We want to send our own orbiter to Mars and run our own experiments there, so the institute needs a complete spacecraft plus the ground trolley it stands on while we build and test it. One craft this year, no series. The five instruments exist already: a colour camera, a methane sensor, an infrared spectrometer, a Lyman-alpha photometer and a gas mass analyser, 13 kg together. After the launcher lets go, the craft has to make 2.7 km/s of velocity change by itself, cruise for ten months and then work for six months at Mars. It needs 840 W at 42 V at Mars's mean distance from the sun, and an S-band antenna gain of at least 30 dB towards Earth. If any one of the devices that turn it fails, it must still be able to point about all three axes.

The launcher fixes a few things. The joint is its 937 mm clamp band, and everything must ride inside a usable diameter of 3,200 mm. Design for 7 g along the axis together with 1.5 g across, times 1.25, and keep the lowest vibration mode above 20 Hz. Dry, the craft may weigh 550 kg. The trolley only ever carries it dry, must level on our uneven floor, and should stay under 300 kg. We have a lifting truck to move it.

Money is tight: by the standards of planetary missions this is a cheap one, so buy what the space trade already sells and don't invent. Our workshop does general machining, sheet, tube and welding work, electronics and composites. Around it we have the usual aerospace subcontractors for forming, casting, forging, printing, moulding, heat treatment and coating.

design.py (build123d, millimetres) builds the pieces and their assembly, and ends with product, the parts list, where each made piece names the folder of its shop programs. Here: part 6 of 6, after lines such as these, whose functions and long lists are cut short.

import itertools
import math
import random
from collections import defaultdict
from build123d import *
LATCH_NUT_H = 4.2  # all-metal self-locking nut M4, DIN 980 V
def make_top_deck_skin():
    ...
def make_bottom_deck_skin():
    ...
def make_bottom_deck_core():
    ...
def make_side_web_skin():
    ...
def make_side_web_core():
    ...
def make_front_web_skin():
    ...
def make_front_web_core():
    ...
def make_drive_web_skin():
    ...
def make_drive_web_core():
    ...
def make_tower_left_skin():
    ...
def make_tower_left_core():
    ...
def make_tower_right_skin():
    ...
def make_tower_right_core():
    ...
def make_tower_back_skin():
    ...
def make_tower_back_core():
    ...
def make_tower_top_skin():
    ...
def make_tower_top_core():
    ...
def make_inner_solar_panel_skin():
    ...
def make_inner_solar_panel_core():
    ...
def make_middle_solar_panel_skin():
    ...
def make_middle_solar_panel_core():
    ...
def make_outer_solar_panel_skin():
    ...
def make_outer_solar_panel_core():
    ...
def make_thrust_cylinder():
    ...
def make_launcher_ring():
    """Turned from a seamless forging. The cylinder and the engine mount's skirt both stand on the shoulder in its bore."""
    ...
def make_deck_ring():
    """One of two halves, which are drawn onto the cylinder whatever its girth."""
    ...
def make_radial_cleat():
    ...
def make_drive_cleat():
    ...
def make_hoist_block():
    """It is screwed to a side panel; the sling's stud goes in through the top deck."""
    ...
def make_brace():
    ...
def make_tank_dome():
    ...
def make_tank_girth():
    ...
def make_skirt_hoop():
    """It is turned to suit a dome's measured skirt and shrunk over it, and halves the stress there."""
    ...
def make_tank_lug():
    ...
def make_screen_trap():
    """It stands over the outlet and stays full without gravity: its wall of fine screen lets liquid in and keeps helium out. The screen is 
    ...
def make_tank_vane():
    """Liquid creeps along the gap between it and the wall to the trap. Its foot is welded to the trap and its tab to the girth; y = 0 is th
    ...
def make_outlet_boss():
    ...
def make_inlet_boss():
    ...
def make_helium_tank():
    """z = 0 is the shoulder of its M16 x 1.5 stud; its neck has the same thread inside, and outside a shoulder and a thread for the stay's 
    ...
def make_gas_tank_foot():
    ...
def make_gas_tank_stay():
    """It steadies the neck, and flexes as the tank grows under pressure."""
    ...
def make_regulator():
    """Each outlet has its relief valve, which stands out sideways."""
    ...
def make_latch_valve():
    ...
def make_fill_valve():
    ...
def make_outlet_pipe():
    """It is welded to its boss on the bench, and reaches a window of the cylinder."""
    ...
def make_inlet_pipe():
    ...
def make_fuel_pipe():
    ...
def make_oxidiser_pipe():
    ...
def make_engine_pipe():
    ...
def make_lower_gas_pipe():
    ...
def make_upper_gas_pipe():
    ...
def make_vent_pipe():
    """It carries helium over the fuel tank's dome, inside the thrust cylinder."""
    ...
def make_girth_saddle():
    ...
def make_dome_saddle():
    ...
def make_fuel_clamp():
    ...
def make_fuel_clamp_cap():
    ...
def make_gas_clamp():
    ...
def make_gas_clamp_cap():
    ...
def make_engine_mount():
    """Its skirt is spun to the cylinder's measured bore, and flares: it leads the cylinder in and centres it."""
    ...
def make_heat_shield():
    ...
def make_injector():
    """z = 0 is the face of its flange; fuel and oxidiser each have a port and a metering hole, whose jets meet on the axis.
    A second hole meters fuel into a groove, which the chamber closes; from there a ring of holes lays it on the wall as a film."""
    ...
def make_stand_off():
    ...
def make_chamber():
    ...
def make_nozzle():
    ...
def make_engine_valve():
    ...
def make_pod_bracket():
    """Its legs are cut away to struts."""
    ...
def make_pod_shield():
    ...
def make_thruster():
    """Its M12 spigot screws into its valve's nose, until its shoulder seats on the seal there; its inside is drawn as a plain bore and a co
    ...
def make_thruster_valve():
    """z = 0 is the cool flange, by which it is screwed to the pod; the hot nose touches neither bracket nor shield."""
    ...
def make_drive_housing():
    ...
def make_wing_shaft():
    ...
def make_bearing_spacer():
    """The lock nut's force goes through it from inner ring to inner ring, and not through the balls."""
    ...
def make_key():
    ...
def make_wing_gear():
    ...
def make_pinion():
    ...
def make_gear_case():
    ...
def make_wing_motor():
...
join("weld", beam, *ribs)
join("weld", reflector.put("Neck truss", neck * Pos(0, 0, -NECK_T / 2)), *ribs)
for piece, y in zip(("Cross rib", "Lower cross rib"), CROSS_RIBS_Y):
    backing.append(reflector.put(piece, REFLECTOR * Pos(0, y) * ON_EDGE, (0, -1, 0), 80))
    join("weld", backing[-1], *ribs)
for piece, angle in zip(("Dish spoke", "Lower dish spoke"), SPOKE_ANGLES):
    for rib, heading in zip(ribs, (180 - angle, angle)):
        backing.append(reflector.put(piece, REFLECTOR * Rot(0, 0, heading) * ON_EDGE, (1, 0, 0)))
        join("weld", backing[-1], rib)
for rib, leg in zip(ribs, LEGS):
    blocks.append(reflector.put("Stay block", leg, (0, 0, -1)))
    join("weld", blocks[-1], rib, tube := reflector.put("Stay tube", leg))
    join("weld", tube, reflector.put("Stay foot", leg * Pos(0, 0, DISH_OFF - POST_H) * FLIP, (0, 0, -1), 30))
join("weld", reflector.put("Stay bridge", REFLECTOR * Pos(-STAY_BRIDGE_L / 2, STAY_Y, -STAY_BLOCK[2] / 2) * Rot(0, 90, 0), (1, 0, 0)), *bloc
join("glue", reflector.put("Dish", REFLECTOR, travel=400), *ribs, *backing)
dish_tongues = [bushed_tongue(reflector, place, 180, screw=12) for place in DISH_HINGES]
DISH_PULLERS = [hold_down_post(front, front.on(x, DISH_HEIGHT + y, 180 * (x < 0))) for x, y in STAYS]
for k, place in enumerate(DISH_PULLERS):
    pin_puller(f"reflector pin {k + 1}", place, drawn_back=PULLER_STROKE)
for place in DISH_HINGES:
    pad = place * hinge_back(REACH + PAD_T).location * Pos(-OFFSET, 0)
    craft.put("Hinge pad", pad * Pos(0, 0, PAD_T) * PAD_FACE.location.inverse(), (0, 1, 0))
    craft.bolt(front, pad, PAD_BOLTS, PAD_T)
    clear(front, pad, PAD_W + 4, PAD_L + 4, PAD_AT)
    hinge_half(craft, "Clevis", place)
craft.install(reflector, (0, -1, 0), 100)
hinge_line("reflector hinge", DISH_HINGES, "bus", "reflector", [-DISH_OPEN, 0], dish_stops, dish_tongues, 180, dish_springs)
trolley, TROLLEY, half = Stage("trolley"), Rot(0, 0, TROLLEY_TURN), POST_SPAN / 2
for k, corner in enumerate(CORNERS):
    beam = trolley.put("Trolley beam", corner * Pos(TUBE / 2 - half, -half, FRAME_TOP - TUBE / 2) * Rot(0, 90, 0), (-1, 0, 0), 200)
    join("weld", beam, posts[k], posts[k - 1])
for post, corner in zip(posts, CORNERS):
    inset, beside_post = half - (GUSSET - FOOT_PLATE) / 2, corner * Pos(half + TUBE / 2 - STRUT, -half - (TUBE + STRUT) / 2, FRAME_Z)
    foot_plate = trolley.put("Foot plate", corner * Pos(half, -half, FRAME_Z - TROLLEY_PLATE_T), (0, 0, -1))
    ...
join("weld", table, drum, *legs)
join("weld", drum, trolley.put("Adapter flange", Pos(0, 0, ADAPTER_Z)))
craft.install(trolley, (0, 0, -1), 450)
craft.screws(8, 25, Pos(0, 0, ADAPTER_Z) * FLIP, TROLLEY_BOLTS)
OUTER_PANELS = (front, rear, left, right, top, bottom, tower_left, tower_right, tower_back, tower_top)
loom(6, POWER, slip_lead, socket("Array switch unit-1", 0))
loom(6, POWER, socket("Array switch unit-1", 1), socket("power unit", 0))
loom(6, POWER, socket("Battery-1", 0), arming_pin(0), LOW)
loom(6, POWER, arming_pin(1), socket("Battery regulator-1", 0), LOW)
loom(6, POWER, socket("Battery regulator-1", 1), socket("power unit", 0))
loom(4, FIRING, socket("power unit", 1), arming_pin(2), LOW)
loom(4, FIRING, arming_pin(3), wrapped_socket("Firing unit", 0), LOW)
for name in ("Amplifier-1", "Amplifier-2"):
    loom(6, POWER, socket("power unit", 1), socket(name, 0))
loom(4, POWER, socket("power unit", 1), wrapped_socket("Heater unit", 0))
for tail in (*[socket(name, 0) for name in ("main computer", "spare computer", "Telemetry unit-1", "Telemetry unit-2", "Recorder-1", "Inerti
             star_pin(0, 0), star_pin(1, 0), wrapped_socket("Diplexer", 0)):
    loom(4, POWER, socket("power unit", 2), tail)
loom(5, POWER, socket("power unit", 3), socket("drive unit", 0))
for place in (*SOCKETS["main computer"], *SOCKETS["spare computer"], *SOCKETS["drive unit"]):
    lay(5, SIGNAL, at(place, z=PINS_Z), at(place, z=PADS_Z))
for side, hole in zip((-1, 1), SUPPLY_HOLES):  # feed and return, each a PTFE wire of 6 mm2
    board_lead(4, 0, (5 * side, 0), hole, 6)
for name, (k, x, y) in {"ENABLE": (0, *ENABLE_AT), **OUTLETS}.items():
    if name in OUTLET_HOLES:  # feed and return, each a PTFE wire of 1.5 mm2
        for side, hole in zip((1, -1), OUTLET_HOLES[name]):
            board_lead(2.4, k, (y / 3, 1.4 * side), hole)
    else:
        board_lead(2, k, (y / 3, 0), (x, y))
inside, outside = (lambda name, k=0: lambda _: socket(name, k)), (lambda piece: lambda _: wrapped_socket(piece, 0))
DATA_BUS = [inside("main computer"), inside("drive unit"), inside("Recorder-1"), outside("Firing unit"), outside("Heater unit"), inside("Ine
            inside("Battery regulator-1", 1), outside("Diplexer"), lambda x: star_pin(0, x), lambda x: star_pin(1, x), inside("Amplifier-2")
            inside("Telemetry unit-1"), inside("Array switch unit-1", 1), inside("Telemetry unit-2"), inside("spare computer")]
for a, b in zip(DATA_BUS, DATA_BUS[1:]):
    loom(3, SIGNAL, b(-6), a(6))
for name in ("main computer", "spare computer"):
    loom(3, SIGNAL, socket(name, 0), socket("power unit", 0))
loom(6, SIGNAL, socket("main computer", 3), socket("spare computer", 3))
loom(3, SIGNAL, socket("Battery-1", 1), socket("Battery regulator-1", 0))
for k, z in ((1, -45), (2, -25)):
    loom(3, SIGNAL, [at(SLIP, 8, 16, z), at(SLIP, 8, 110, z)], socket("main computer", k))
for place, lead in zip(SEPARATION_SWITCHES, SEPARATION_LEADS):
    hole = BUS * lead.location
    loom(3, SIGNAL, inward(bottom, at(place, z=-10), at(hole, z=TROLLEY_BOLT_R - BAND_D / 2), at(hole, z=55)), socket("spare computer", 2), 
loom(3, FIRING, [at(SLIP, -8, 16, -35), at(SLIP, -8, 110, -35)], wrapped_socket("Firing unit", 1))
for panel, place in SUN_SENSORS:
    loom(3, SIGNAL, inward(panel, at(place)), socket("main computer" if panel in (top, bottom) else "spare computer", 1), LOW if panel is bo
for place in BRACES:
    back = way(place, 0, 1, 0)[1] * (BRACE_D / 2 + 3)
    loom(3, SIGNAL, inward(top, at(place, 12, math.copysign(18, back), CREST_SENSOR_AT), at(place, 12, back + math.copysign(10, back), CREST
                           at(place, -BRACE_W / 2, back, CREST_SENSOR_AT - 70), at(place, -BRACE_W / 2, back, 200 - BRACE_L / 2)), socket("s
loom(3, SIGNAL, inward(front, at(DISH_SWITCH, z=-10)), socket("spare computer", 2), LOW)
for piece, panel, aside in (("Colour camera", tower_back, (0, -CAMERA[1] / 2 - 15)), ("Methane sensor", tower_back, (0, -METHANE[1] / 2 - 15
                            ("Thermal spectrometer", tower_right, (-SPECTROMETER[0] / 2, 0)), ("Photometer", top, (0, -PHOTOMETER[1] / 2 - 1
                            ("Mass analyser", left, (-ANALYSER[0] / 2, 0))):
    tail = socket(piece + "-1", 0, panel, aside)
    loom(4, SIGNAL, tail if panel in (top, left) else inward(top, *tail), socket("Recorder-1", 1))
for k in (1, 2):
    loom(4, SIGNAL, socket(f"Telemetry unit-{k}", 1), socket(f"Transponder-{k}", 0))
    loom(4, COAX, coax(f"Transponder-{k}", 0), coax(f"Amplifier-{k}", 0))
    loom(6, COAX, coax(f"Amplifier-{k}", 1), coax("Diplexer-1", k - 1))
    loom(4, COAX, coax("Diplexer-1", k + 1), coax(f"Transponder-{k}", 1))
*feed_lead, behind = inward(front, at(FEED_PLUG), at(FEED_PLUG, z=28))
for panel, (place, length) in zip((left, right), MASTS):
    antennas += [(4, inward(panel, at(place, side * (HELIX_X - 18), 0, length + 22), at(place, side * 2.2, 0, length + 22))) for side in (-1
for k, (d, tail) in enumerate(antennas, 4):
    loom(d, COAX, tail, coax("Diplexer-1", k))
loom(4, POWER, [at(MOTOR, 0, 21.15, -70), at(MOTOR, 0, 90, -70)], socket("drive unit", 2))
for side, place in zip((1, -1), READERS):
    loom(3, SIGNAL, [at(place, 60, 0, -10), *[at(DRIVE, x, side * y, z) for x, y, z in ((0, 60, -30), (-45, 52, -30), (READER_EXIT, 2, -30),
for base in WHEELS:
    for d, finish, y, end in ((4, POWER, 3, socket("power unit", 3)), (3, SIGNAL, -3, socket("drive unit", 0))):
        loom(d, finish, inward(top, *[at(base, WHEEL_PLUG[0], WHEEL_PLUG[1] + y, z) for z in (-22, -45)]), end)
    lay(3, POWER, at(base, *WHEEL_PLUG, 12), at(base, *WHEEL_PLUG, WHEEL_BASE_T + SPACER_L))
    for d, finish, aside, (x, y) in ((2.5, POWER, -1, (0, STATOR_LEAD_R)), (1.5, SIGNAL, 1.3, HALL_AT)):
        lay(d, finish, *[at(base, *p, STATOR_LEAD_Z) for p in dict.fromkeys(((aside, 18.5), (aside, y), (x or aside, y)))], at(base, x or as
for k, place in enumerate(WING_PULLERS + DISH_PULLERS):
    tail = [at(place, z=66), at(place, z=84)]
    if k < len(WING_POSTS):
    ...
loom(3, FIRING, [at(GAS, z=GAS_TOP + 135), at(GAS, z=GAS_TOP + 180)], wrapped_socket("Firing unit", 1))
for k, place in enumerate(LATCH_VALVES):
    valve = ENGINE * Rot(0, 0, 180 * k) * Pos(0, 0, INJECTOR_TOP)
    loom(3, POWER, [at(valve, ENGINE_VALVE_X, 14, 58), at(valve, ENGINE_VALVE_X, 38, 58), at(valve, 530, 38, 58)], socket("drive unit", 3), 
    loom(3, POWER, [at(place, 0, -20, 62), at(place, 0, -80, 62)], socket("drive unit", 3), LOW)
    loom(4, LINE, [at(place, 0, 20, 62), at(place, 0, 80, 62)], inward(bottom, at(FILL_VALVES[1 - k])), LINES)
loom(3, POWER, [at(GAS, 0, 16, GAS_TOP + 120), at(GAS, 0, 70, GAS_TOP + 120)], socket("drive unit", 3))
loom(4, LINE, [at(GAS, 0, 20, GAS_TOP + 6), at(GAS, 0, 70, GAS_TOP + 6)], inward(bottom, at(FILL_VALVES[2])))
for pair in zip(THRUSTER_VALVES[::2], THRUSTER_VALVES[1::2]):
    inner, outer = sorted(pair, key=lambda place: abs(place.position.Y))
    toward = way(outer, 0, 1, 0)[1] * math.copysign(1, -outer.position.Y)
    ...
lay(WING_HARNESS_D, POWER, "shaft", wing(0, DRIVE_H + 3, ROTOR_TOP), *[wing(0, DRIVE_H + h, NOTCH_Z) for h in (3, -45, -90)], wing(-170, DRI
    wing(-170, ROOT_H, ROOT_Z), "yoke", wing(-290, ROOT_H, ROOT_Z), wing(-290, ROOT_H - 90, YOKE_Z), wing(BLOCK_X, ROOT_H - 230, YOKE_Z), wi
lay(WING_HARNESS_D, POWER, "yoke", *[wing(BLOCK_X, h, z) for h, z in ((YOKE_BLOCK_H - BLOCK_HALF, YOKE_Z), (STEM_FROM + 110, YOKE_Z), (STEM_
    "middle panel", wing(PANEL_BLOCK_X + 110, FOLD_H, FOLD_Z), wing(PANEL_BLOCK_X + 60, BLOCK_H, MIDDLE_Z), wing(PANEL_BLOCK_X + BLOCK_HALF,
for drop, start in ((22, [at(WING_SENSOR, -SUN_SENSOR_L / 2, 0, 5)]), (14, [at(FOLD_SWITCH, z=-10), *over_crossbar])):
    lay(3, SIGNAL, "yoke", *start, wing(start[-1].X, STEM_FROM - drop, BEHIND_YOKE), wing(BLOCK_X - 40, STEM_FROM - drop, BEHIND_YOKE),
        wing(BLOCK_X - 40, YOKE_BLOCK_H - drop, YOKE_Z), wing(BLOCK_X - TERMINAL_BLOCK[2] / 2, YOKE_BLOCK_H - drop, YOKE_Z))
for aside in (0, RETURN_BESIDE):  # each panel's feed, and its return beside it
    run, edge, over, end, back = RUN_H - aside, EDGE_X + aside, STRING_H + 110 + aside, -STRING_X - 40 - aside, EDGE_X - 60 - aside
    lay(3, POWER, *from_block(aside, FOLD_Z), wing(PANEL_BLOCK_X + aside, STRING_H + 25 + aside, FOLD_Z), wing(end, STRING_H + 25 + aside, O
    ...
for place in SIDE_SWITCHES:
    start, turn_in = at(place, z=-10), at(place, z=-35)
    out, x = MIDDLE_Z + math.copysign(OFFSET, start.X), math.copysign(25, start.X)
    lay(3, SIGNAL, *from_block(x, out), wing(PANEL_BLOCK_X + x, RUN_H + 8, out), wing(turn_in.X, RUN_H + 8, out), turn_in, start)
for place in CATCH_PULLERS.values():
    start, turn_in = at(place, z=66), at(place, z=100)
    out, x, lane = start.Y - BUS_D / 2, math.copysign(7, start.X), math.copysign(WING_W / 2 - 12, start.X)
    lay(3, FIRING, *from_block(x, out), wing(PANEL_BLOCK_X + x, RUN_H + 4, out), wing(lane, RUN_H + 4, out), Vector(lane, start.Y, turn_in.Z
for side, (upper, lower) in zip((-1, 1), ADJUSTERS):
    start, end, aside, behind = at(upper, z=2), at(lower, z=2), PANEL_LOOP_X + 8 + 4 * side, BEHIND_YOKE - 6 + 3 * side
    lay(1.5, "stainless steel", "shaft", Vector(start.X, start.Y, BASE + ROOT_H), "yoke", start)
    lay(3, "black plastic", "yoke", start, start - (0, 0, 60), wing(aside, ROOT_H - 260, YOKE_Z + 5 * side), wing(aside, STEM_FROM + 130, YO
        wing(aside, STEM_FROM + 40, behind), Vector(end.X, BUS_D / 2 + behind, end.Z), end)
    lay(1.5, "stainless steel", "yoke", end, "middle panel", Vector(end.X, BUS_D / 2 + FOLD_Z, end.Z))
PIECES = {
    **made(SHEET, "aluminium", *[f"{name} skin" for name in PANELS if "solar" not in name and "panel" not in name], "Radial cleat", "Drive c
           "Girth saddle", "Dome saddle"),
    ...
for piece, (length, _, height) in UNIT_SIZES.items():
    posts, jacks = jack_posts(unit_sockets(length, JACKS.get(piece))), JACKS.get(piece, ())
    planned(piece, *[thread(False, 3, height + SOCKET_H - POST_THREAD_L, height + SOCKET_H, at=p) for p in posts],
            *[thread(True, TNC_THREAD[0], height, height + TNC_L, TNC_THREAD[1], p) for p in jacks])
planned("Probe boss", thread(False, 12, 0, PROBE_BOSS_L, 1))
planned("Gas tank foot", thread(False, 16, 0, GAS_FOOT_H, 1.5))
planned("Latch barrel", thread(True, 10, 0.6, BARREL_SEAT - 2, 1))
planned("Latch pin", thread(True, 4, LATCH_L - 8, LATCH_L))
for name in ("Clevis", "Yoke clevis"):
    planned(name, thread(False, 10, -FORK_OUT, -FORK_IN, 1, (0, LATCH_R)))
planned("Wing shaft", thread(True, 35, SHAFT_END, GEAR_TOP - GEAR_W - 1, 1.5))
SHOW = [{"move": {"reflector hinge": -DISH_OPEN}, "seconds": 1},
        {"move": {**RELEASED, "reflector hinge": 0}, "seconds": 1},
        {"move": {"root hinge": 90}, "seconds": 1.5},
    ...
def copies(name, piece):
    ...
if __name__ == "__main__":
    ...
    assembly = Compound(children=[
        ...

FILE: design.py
        *copies("Top deck skin", make_top_deck_skin()),  # Top deck skin
        *copies("Bottom deck core", make_bottom_deck_core()),  # Bottom deck core
        *copies("Bottom deck skin", make_bottom_deck_skin()),  # Bottom deck skin
        *copies("Side web core", make_side_web_core()),  # Side web core
        *copies("Side web skin", make_side_web_skin()),  # Side web skin
        *copies("Grommet 90", grommet(90)),  # Grommet 90
        *copies("Grommet 40", grommet(40)),  # Grommet 40
        *copies("Front web core", make_front_web_core()),  # Front web core
        *copies("Front web skin", make_front_web_skin()),  # Front web skin
        *copies("Drive web core", make_drive_web_core()),  # Drive web core
        *copies("Drive web skin", make_drive_web_skin()),  # Drive web skin
        *copies("Launcher ring", make_launcher_ring()),  # Launcher ring
        *copies("Separation switch", make_separation_switch()),  # Separation switch
        *copies("Engine mount", make_engine_mount()),  # Engine mount
        *copies("Thrust cylinder", make_thrust_cylinder()),  # Thrust cylinder
        *copies("Spool", make_spool()),  # Spool
        *copies("Screw M5x35", make_screw(5, 35)),  # Screw M5x35
        *copies("Injector", make_injector()),  # Injector
        *copies("Chamber", make_chamber()),  # Chamber
        *copies("Nozzle", make_nozzle()),  # Nozzle
        *copies("Heat shield", make_heat_shield()),  # Heat shield
        *copies("Stand-off", make_stand_off()),  # Stand-off
        *copies("Screw M5x25", make_screw(5, 25)),  # Screw M5x25
        *copies("Engine valve", make_engine_valve()),  # Engine valve
        *copies("Engine pipe", make_engine_pipe()),  # Engine pipe
        *copies("Tank girth", make_tank_girth()),  # Tank girth
        *copies("Tank dome", make_tank_dome()),  # Tank dome
        *copies("Screen trap", make_screen_trap()),  # Screen trap
        *copies("Tank vane", make_tank_vane()),  # Tank vane
        *copies("Skirt hoop", make_skirt_hoop()),  # Skirt hoop
        *copies("Outlet boss", make_outlet_boss()),  # Outlet boss
        *copies("Inlet boss", make_inlet_boss()),  # Inlet boss
        *copies("Tank lug", make_tank_lug()),  # Tank lug
        *copies("Outlet pipe", make_outlet_pipe()),  # Outlet pipe
        *copies("Inlet pipe", make_inlet_pipe()),  # Inlet pipe
        *copies("Screw M8x10", make_screw(8, 10)),  # Screw M8x10
        *copies("Oxidiser pipe", make_oxidiser_pipe()),  # Oxidiser pipe
        *copies("Lower gas pipe", make_lower_gas_pipe()),  # Lower gas pipe
        *copies("Insert", make_insert()),  # Insert
        *copies("Radial cleat", make_radial_cleat()),  # Radial cleat
        *copies("Drive cleat", make_drive_cleat()),  # Drive cleat
        *copies("Deck ring", make_deck_ring()),  # Deck ring
        *copies("Screw M5x10", make_screw(5, 10)),  # Screw M5x10
        *copies("Girth saddle", make_girth_saddle()),  # Girth saddle
        *copies("Dome saddle", make_dome_saddle()),  # Dome saddle
        *copies("Vent pipe", make_vent_pipe()),  # Vent pipe
        *copies("Fuel pipe", make_fuel_pipe()),  # Fuel pipe
        *copies("Upper gas pipe", make_upper_gas_pipe()),  # Upper gas pipe
        *copies("Fuel clamp", make_fuel_clamp()),  # Fuel clamp
        *copies("Fuel clamp cap", make_fuel_clamp_cap()),  # Fuel clamp cap
        *copies("Screw M4x20", make_screw(4, 20)),  # Screw M4x20
        *copies("Gas clamp", make_gas_clamp()),  # Gas clamp
        *copies("Gas clamp cap", make_gas_clamp_cap()),  # Gas clamp cap
        *copies("Latch valve", make_latch_valve()),  # Latch valve
        *copies("Screw M5x12", make_screw(5, 12)),  # Screw M5x12
        *copies("Helium tank", make_helium_tank()),  # Helium tank
        *copies("Gas tank foot", make_gas_tank_foot()),  # Gas tank foot
        *copies("Gas tank stay", make_gas_tank_stay()),  # Gas tank stay
        *copies("Clinch nut", make_clinch_nut()),  # Clinch nut
        *copies("Neck nut", make_neck_nut()),  # Neck nut
        *copies("Regulator", make_regulator()),  # Regulator
        *copies("Battery", make_battery()),  # Battery
        *copies("Recorder", make_recorder()),  # Recorder
        *copies("Amplifier", make_amplifier()),  # Amplifier
        *copies("Coax plug", make_coax_plug()),  # Coax plug
        *copies("Transponder", make_transponder()),  # Transponder
        *copies("Telemetry unit", make_telemetry_unit()),  # Telemetry unit
        *copies("Inertial package", make_inertial_package()),  # Inertial package
        *copies("Battery regulator", make_battery_regulator()),  # Battery regulator
        *copies("Array switch unit", make_array_switch_unit()),  # Array switch unit
        *copies("Avionics case", make_avionics_case()),  # Avionics case
        *copies("Computer board", make_computer_board()),  # Computer board
        *copies("Screw M3x8", make_screw(3, 8)),  # Screw M3x8
        *copies("Avionics lid", make_avionics_lid()),  # Avionics lid
        *copies("D socket", make_d_socket()),  # D socket
        *copies("Jack post", make_jack_post()),  # Jack post
        *copies("Drive board", make_drive_board()),  # Drive board
        *copies("Power board", make_power_board()),  # Power board
        *copies("Heat pipe", make_heat_pipe()),  # Heat pipe
        *copies("Hoist block", make_hoist_block()),  # Hoist block
        *copies("Drive housing", make_drive_housing()),  # Drive housing
        *copies("Drive bearing outer ring", make_drive_bearing_outer_ring()),  # Drive bearing outer ring
        *copies("Drive bearing inner ring", make_drive_bearing_inner_ring()),  # Drive bearing inner ring
        *copies("Wing shaft", make_wing_shaft()),  # Wing shaft
        *copies("Bearing spacer", make_bearing_spacer()),  # Bearing spacer
        *copies("Drive wave spring", make_drive_wave_spring()),  # Drive wave spring
        *copies("Key", make_key()),  # Key
        *copies("Encoder ring", make_encoder_ring()),  # Encoder ring
        *copies("Encoder reader", make_encoder_reader()),  # Encoder reader
        *copies("Screw M3x12", make_screw(3, 12)),  # Screw M3x12
        *copies("Wing gear", make_wing_gear()),  # Wing gear
        *copies("Lock nut", make_lock_nut()),  # Lock nut
        *copies("Gear case", make_gear_case()),  # Gear case
        *copies("Wing motor", make_wing_motor()),  # Wing motor
        *copies("Wing motor shaft", make_wing_motor_shaft()),  # Wing motor shaft
        *copies("Pinion", make_pinion()),  # Pinion
        *copies("Set screw M3x4", make_set_screw(3, 4)),  # Set screw M3x4
        *copies("Screw M4x12", make_screw(4, 12)),  # Screw M4x12
        *copies("Slip ring", make_slip_ring()),  # Slip ring
        *copies("Slip ring rotor", make_slip_ring_rotor()),  # Slip ring rotor
        *copies("Screw M5x30", make_screw(5, 30)),  # Screw M5x30
        *copies("Tower left core", make_tower_left_core()),  # Tower left core
        *copies("Tower left skin", make_tower_left_skin()),  # Tower left skin
        *copies("Tower right core", make_tower_right_core()),  # Tower right core
        *copies("Tower right skin", make_tower_right_skin()),  # Tower right skin
        *copies("Tower back core", make_tower_back_core()),  # Tower back core
        *copies("Tower back skin", make_tower_back_skin()),  # Tower back skin
        *copies("Tower top core", make_tower_top_core()),  # Tower top core
        *copies("Tower top skin", make_tower_top_skin()),  # Tower top skin
        *copies("Upper radiator", make_upper_radiator()),  # Upper radiator
        *copies("Battery radiator", make_battery_radiator()),  # Battery radiator
        *copies("Computer radiator", make_computer_radiator()),  # Computer radiator
        *copies("Low radiator", make_low_radiator()),  # Low radiator
        *copies("Front radiator", make_front_radiator()),  # Front radiator
        *copies("Narrow radiator", make_narrow_radiator()),  # Narrow radiator
        *copies("Drive radiator", make_drive_radiator()),  # Drive radiator
        *copies("Telemetry radiator", make_telemetry_radiator()),  # Telemetry radiator
        *copies("Mirror radiator", make_mirror_radiator()),  # Mirror radiator
        *copies("Crest blanket", make_crest_blanket()),  # Crest blanket
        *copies("Pod bracket", make_pod_bracket()),  # Pod bracket
        *copies("Thruster valve", make_thruster_valve()),  # Thruster valve
        *copies("Pod blanket", make_pod_blanket()),  # Pod blanket
        *copies("Pod shield", make_pod_shield()),  # Pod shield
        *copies("Screw M4x10", make_screw(4, 10)),  # Screw M4x10
        *copies("Thruster", make_thruster()),  # Thruster
        *copies("Left blanket", make_left_blanket()),  # Left blanket
        *copies("Right blanket", make_right_blanket()),  # Right blanket
        *copies("Tower left blanket", make_tower_left_blanket()),  # Tower left blanket
        *copies("Tower right blanket", make_tower_right_blanket()),  # Tower right blanket
        *copies("Tower back blanket", make_tower_back_blanket()),  # Tower back blanket
        *copies("Tower top blanket", make_tower_top_blanket()),  # Tower top blanket
        *copies("Top blanket", make_top_blanket()),  # Top blanket
        *copies("Bottom blanket", make_bottom_blanket()),  # Bottom blanket
        *copies("Rear blanket", make_rear_blanket()),  # Rear blanket
        *copies("Front blanket", make_front_blanket()),  # Front blanket
        *copies("Arming plug", make_arming_plug()),  # Arming plug
        *copies("Fill valve", make_fill_valve()),  # Fill valve
        *copies("Wheel base", make_wheel_base()),  # Wheel base
        *copies("Wheel bearing outer ring", make_wheel_bearing_outer_ring()),  # Wheel bearing outer ring
        *copies("Wheel bearing inner ring", make_wheel_bearing_inner_ring()),  # Wheel bearing inner ring
        *copies("Wheel shaft", make_wheel_shaft()),  # Wheel shaft
        *copies("Wheel stator", make_wheel_stator()),  # Wheel stator
        *copies("Wheel rotor", make_wheel_rotor()),  # Wheel rotor
        *copies("Wave spring", make_wave_spring()),  # Wave spring
        *copies("Bearing cap", make_bearing_cap()),  # Bearing cap
        *copies("Wheel plug", make_wheel_plug()),  # Wheel plug
        *copies("Wheel vent", make_wheel_vent()),  # Wheel vent
        *copies("Spacer", make_spacer()),  # Spacer
        *copies("Wheel board", make_wheel_board()),  # Wheel board
        *copies("Flywheel spacer", make_flywheel_spacer()),  # Flywheel spacer
        *copies("Flywheel", make_flywheel()),  # Flywheel
        *copies("Nut M8", make_nut(8, 13, 6.8)),  # Nut M8
        *copies("Wheel seal", make_wheel_seal()),  # Wheel seal
        *copies("Wheel cover", make_wheel_cover()),  # Wheel cover
        *copies("Wheel face", make_wheel_face()),  # Wheel face
        *copies("Wheel bracket", make_wheel_bracket()),  # Wheel bracket
        *copies("Dome blanket", make_dome_blanket()),  # Dome blanket
        *copies("Diplexer", make_diplexer()),  # Diplexer
        *copies("Tent blanket", make_tent_blanket()),  # Tent blanket
        *copies("Firing unit", make_firing_unit()),  # Firing unit
        *copies("Upper unit blanket", make_upper_unit_blanket()),  # Upper unit blanket
        *copies("Heater unit", make_heater_unit()),  # Heater unit
        *copies("Lower unit blanket", make_lower_unit_blanket()),  # Lower unit blanket
        *copies("Feed bracket", make_feed_bracket()),  # Feed bracket
        *copies("Feed horn", make_feed_horn()),  # Feed horn
        *copies("Probe boss", make_probe_boss()),  # Probe boss
        *copies("Horn probe", make_horn_probe()),  # Horn probe
        *copies("Feed blanket", make_feed_blanket()),  # Feed blanket
        *copies("Feed cover", make_feed_cover()),  # Feed cover
        *copies("Crest stud", make_crest_stud()),  # Crest stud
        *copies("Horn bracket", make_horn_bracket()),  # Horn bracket
        *copies("Medium gain horn", make_medium_gain_horn()),  # Medium gain horn
        *copies("Mast foot", make_mast_foot()),  # Mast foot
        *copies("Antenna post", make_antenna_post()),  # Antenna post
        *copies("Mast head", make_mast_head()),  # Mast head
        *copies("Mast grommet", make_mast_grommet()),  # Mast grommet
        *copies("Helix antenna", make_helix_antenna()),  # Helix antenna
        *copies("Antenna boom", make_antenna_boom()),  # Antenna boom
        *copies("Star sensor bracket", make_star_sensor_bracket()),  # Star sensor bracket
        *copies("Star sensor", make_star_sensor()),  # Star sensor
        *copies("Small star sensor", make_small_star_sensor()),  # Small star sensor
        *copies("Sun sensor", make_sun_sensor()),  # Sun sensor
        *copies("Colour camera", make_colour_camera()),  # Colour camera
        *copies("Methane sensor", make_methane_sensor()),  # Methane sensor
        *copies("Thermal spectrometer", make_thermal_spectrometer()),  # Thermal spectrometer
        *copies("Photometer", make_photometer()),  # Photometer
        *copies("Mass analyser", make_mass_analyser()),  # Mass analyser
        *copies("Instrument shade", make_instrument_shade()),  # Instrument shade
        *copies("Brace", make_brace()),  # Brace
        *copies("Hold-down post", make_hold_down_post()),  # Hold-down post
        *copies("Root bar", make_root_bar()),  # Root bar
        *copies("Screw M5x14", make_screw(5, 14)),  # Screw M5x14
        *copies("Clevis", make_clevis()),  # Clevis
        *copies("Set screw M5x10", make_set_screw(5, 10)),  # Set screw M5x10
        *copies("Tongue", make_tongue()),  # Tongue
        *copies("Root pulley", make_root_pulley()),  # Root pulley
        *copies("Root spring", make_root_spring()),  # Root spring
        *copies("Yoke crossbar", make_yoke_crossbar()),  # Yoke crossbar
        *copies("Yoke stem", make_yoke_stem()),  # Yoke stem

        *copies("Yoke stub", make_yoke_stub()),  # Yoke stub
        *copies("Loop stop", make_loop_stop()),  # Loop stop
        *copies("Yoke end", make_yoke_end()),  # Yoke end
        *copies("Sleeve", make_sleeve()),  # Sleeve
        *copies("Cable adjuster", make_cable_adjuster()),  # Cable adjuster
        *copies("Terminal block", make_terminal_block()),  # Terminal block
        *copies("Hinge bush", make_hinge_bush()),  # Hinge bush
        *copies("Yoke clevis", make_yoke_clevis()),  # Yoke clevis
        *copies("Stop switch", make_stop_switch()),  # Stop switch
        *copies("Spring arbor", make_spring_arbor()),  # Spring arbor
        *copies("Shoulder screw", make_shoulder_screw()),  # Shoulder screw
        *copies("Latch barrel", make_latch_barrel()),  # Latch barrel
        *copies("Latch spring", make_latch_spring()),  # Latch spring
        *copies("Latch pin", make_latch_pin()),  # Latch pin
        *copies("Nut M4", make_nut(4, 7, LATCH_NUT_H)),  # Nut M4
        *copies("Inner solar panel core", make_inner_solar_panel_core()),  # Inner solar panel core
        *copies("Inner solar panel skin", make_inner_solar_panel_skin()),  # Inner solar panel skin
        *copies("Cell string", make_cell_string()),  # Cell string
        *copies("Short cell string", make_short_cell_string()),  # Short cell string
        *copies("Hold-down bush", make_hold_down_bush()),  # Hold-down bush
        *copies("Middle solar panel core", make_middle_solar_panel_core()),  # Middle solar panel core
        *copies("Middle solar panel skin", make_middle_solar_panel_skin()),  # Middle solar panel skin
        *copies("Outer solar panel core", make_outer_solar_panel_core()),  # Outer solar panel core
        *copies("Outer solar panel skin", make_outer_solar_panel_skin()),  # Outer solar panel skin
        *copies("Hold-down cap", make_hold_down_cap()),  # Hold-down cap
        *copies("Hinge block", make_hinge_block()),  # Hinge block
        *copies("Screw M5x20", make_screw(5, 20)),  # Screw M5x20
        *copies("Panel pulley", make_panel_pulley()),  # Panel pulley
        *copies("Catch", make_catch()),  # Catch
        *copies("Hold-down rod", make_hold_down_rod()),  # Hold-down rod
        *copies("Pin puller", make_pin_puller()),  # Pin puller
        *copies("Puller pin", make_puller_pin()),  # Puller pin
        *copies("Disc spring", make_disc_spring()),  # Disc spring
        *copies("Screw M8x25", make_screw(8, 25)),  # Screw M8x25
        *copies("Panel spring", make_panel_spring()),  # Panel spring
        *copies("Damper", make_damper()),  # Damper
        *copies("Damper arm", make_damper_arm()),  # Damper arm
        *copies("Dish beam", make_dish_beam()),  # Dish beam
        *copies("Dish rib", make_dish_rib()),  # Dish rib
        *copies("Neck truss", make_neck_truss()),  # Neck truss
        *copies("Cross rib", make_cross_rib()),  # Cross rib
        *copies("Lower cross rib", make_lower_cross_rib()),  # Lower cross rib
        *copies("Dish spoke", make_dish_spoke()),  # Dish spoke
        *copies("Lower dish spoke", make_lower_dish_spoke()),  # Lower dish spoke
        *copies("Stay block", make_stay_block()),  # Stay block
        *copies("Stay tube", make_stay_tube()),  # Stay tube
        *copies("Stay foot", make_stay_foot()),  # Stay foot
        *copies("Stay bridge", make_stay_bridge()),  # Stay bridge
        *copies("Dish", make_dish()),  # Dish
        *copies("Dish stay", make_dish_stay()),  # Dish stay
        *copies("Screw M8x70", make_screw(8, 70)),  # Screw M8x70
        *copies("Hinge pad", make_hinge_pad()),  # Hinge pad
        *copies("Reflector spring", make_reflector_spring()),  # Reflector spring
        *copies("Open latch spring", make_open_latch_spring()),  # Open latch spring
        *copies("Trolley post", make_trolley_post()),  # Trolley post
        *copies("Trolley beam", make_trolley_beam()),  # Trolley beam
        *copies("Foot plate", make_foot_plate()),  # Foot plate
        *copies("Jack upright", make_jack_upright()),  # Jack upright
        *copies("Jack arm", make_jack_arm()),  # Jack arm
        *copies("Jack strut", make_jack_strut()),  # Jack strut
        *copies("Gusset", make_gusset()),  # Gusset
        *copies("Trolley leg", make_trolley_leg()),  # Trolley leg
        *copies("Jack nut", make_jack_nut()),  # Jack nut
        *copies("Jack spindle", make_jack_spindle()),  # Jack spindle
        *copies("Jack foot", make_jack_foot()),  # Jack foot
        *copies("Trolley table", make_trolley_table()),  # Trolley table
        *copies("Adapter drum", make_adapter_drum()),  # Adapter drum
        *copies("Adapter flange", make_adapter_flange()),  # Adapter flange
        *copies("D plug", make_d_plug()),  # D plug
        *copies("Screw M3x6", make_screw(3, 6)),  # Screw M3x6
        *copies("Grommet 12", grommet(12)),  # Grommet 12
        *copies("Grommet 20", grommet(20)),  # Grommet 20
    ])
    product = {
        "name": "Mars orbiter",
        "yearly": 1,
        "pieces": PIECES,
        "bodies": {"bus": BODIES["bus"], **BODIES},
        "joins": JOINS,
        "joints": JOINTS,
        "stops": STOPS,
        "couples": COUPLES,
        "followers": FOLLOWERS,
        "springs": SPRINGS,
        "drives": DRIVES,
        "cables": CABLES,
        "order": craft.steps,
        "show": SHOW,
        # 485.9 kg dry, and an estimate of 255 kg for the trolley
        "spec": {"grams": 485900 + 255000, "volts": 42, "watts": 840},
    }
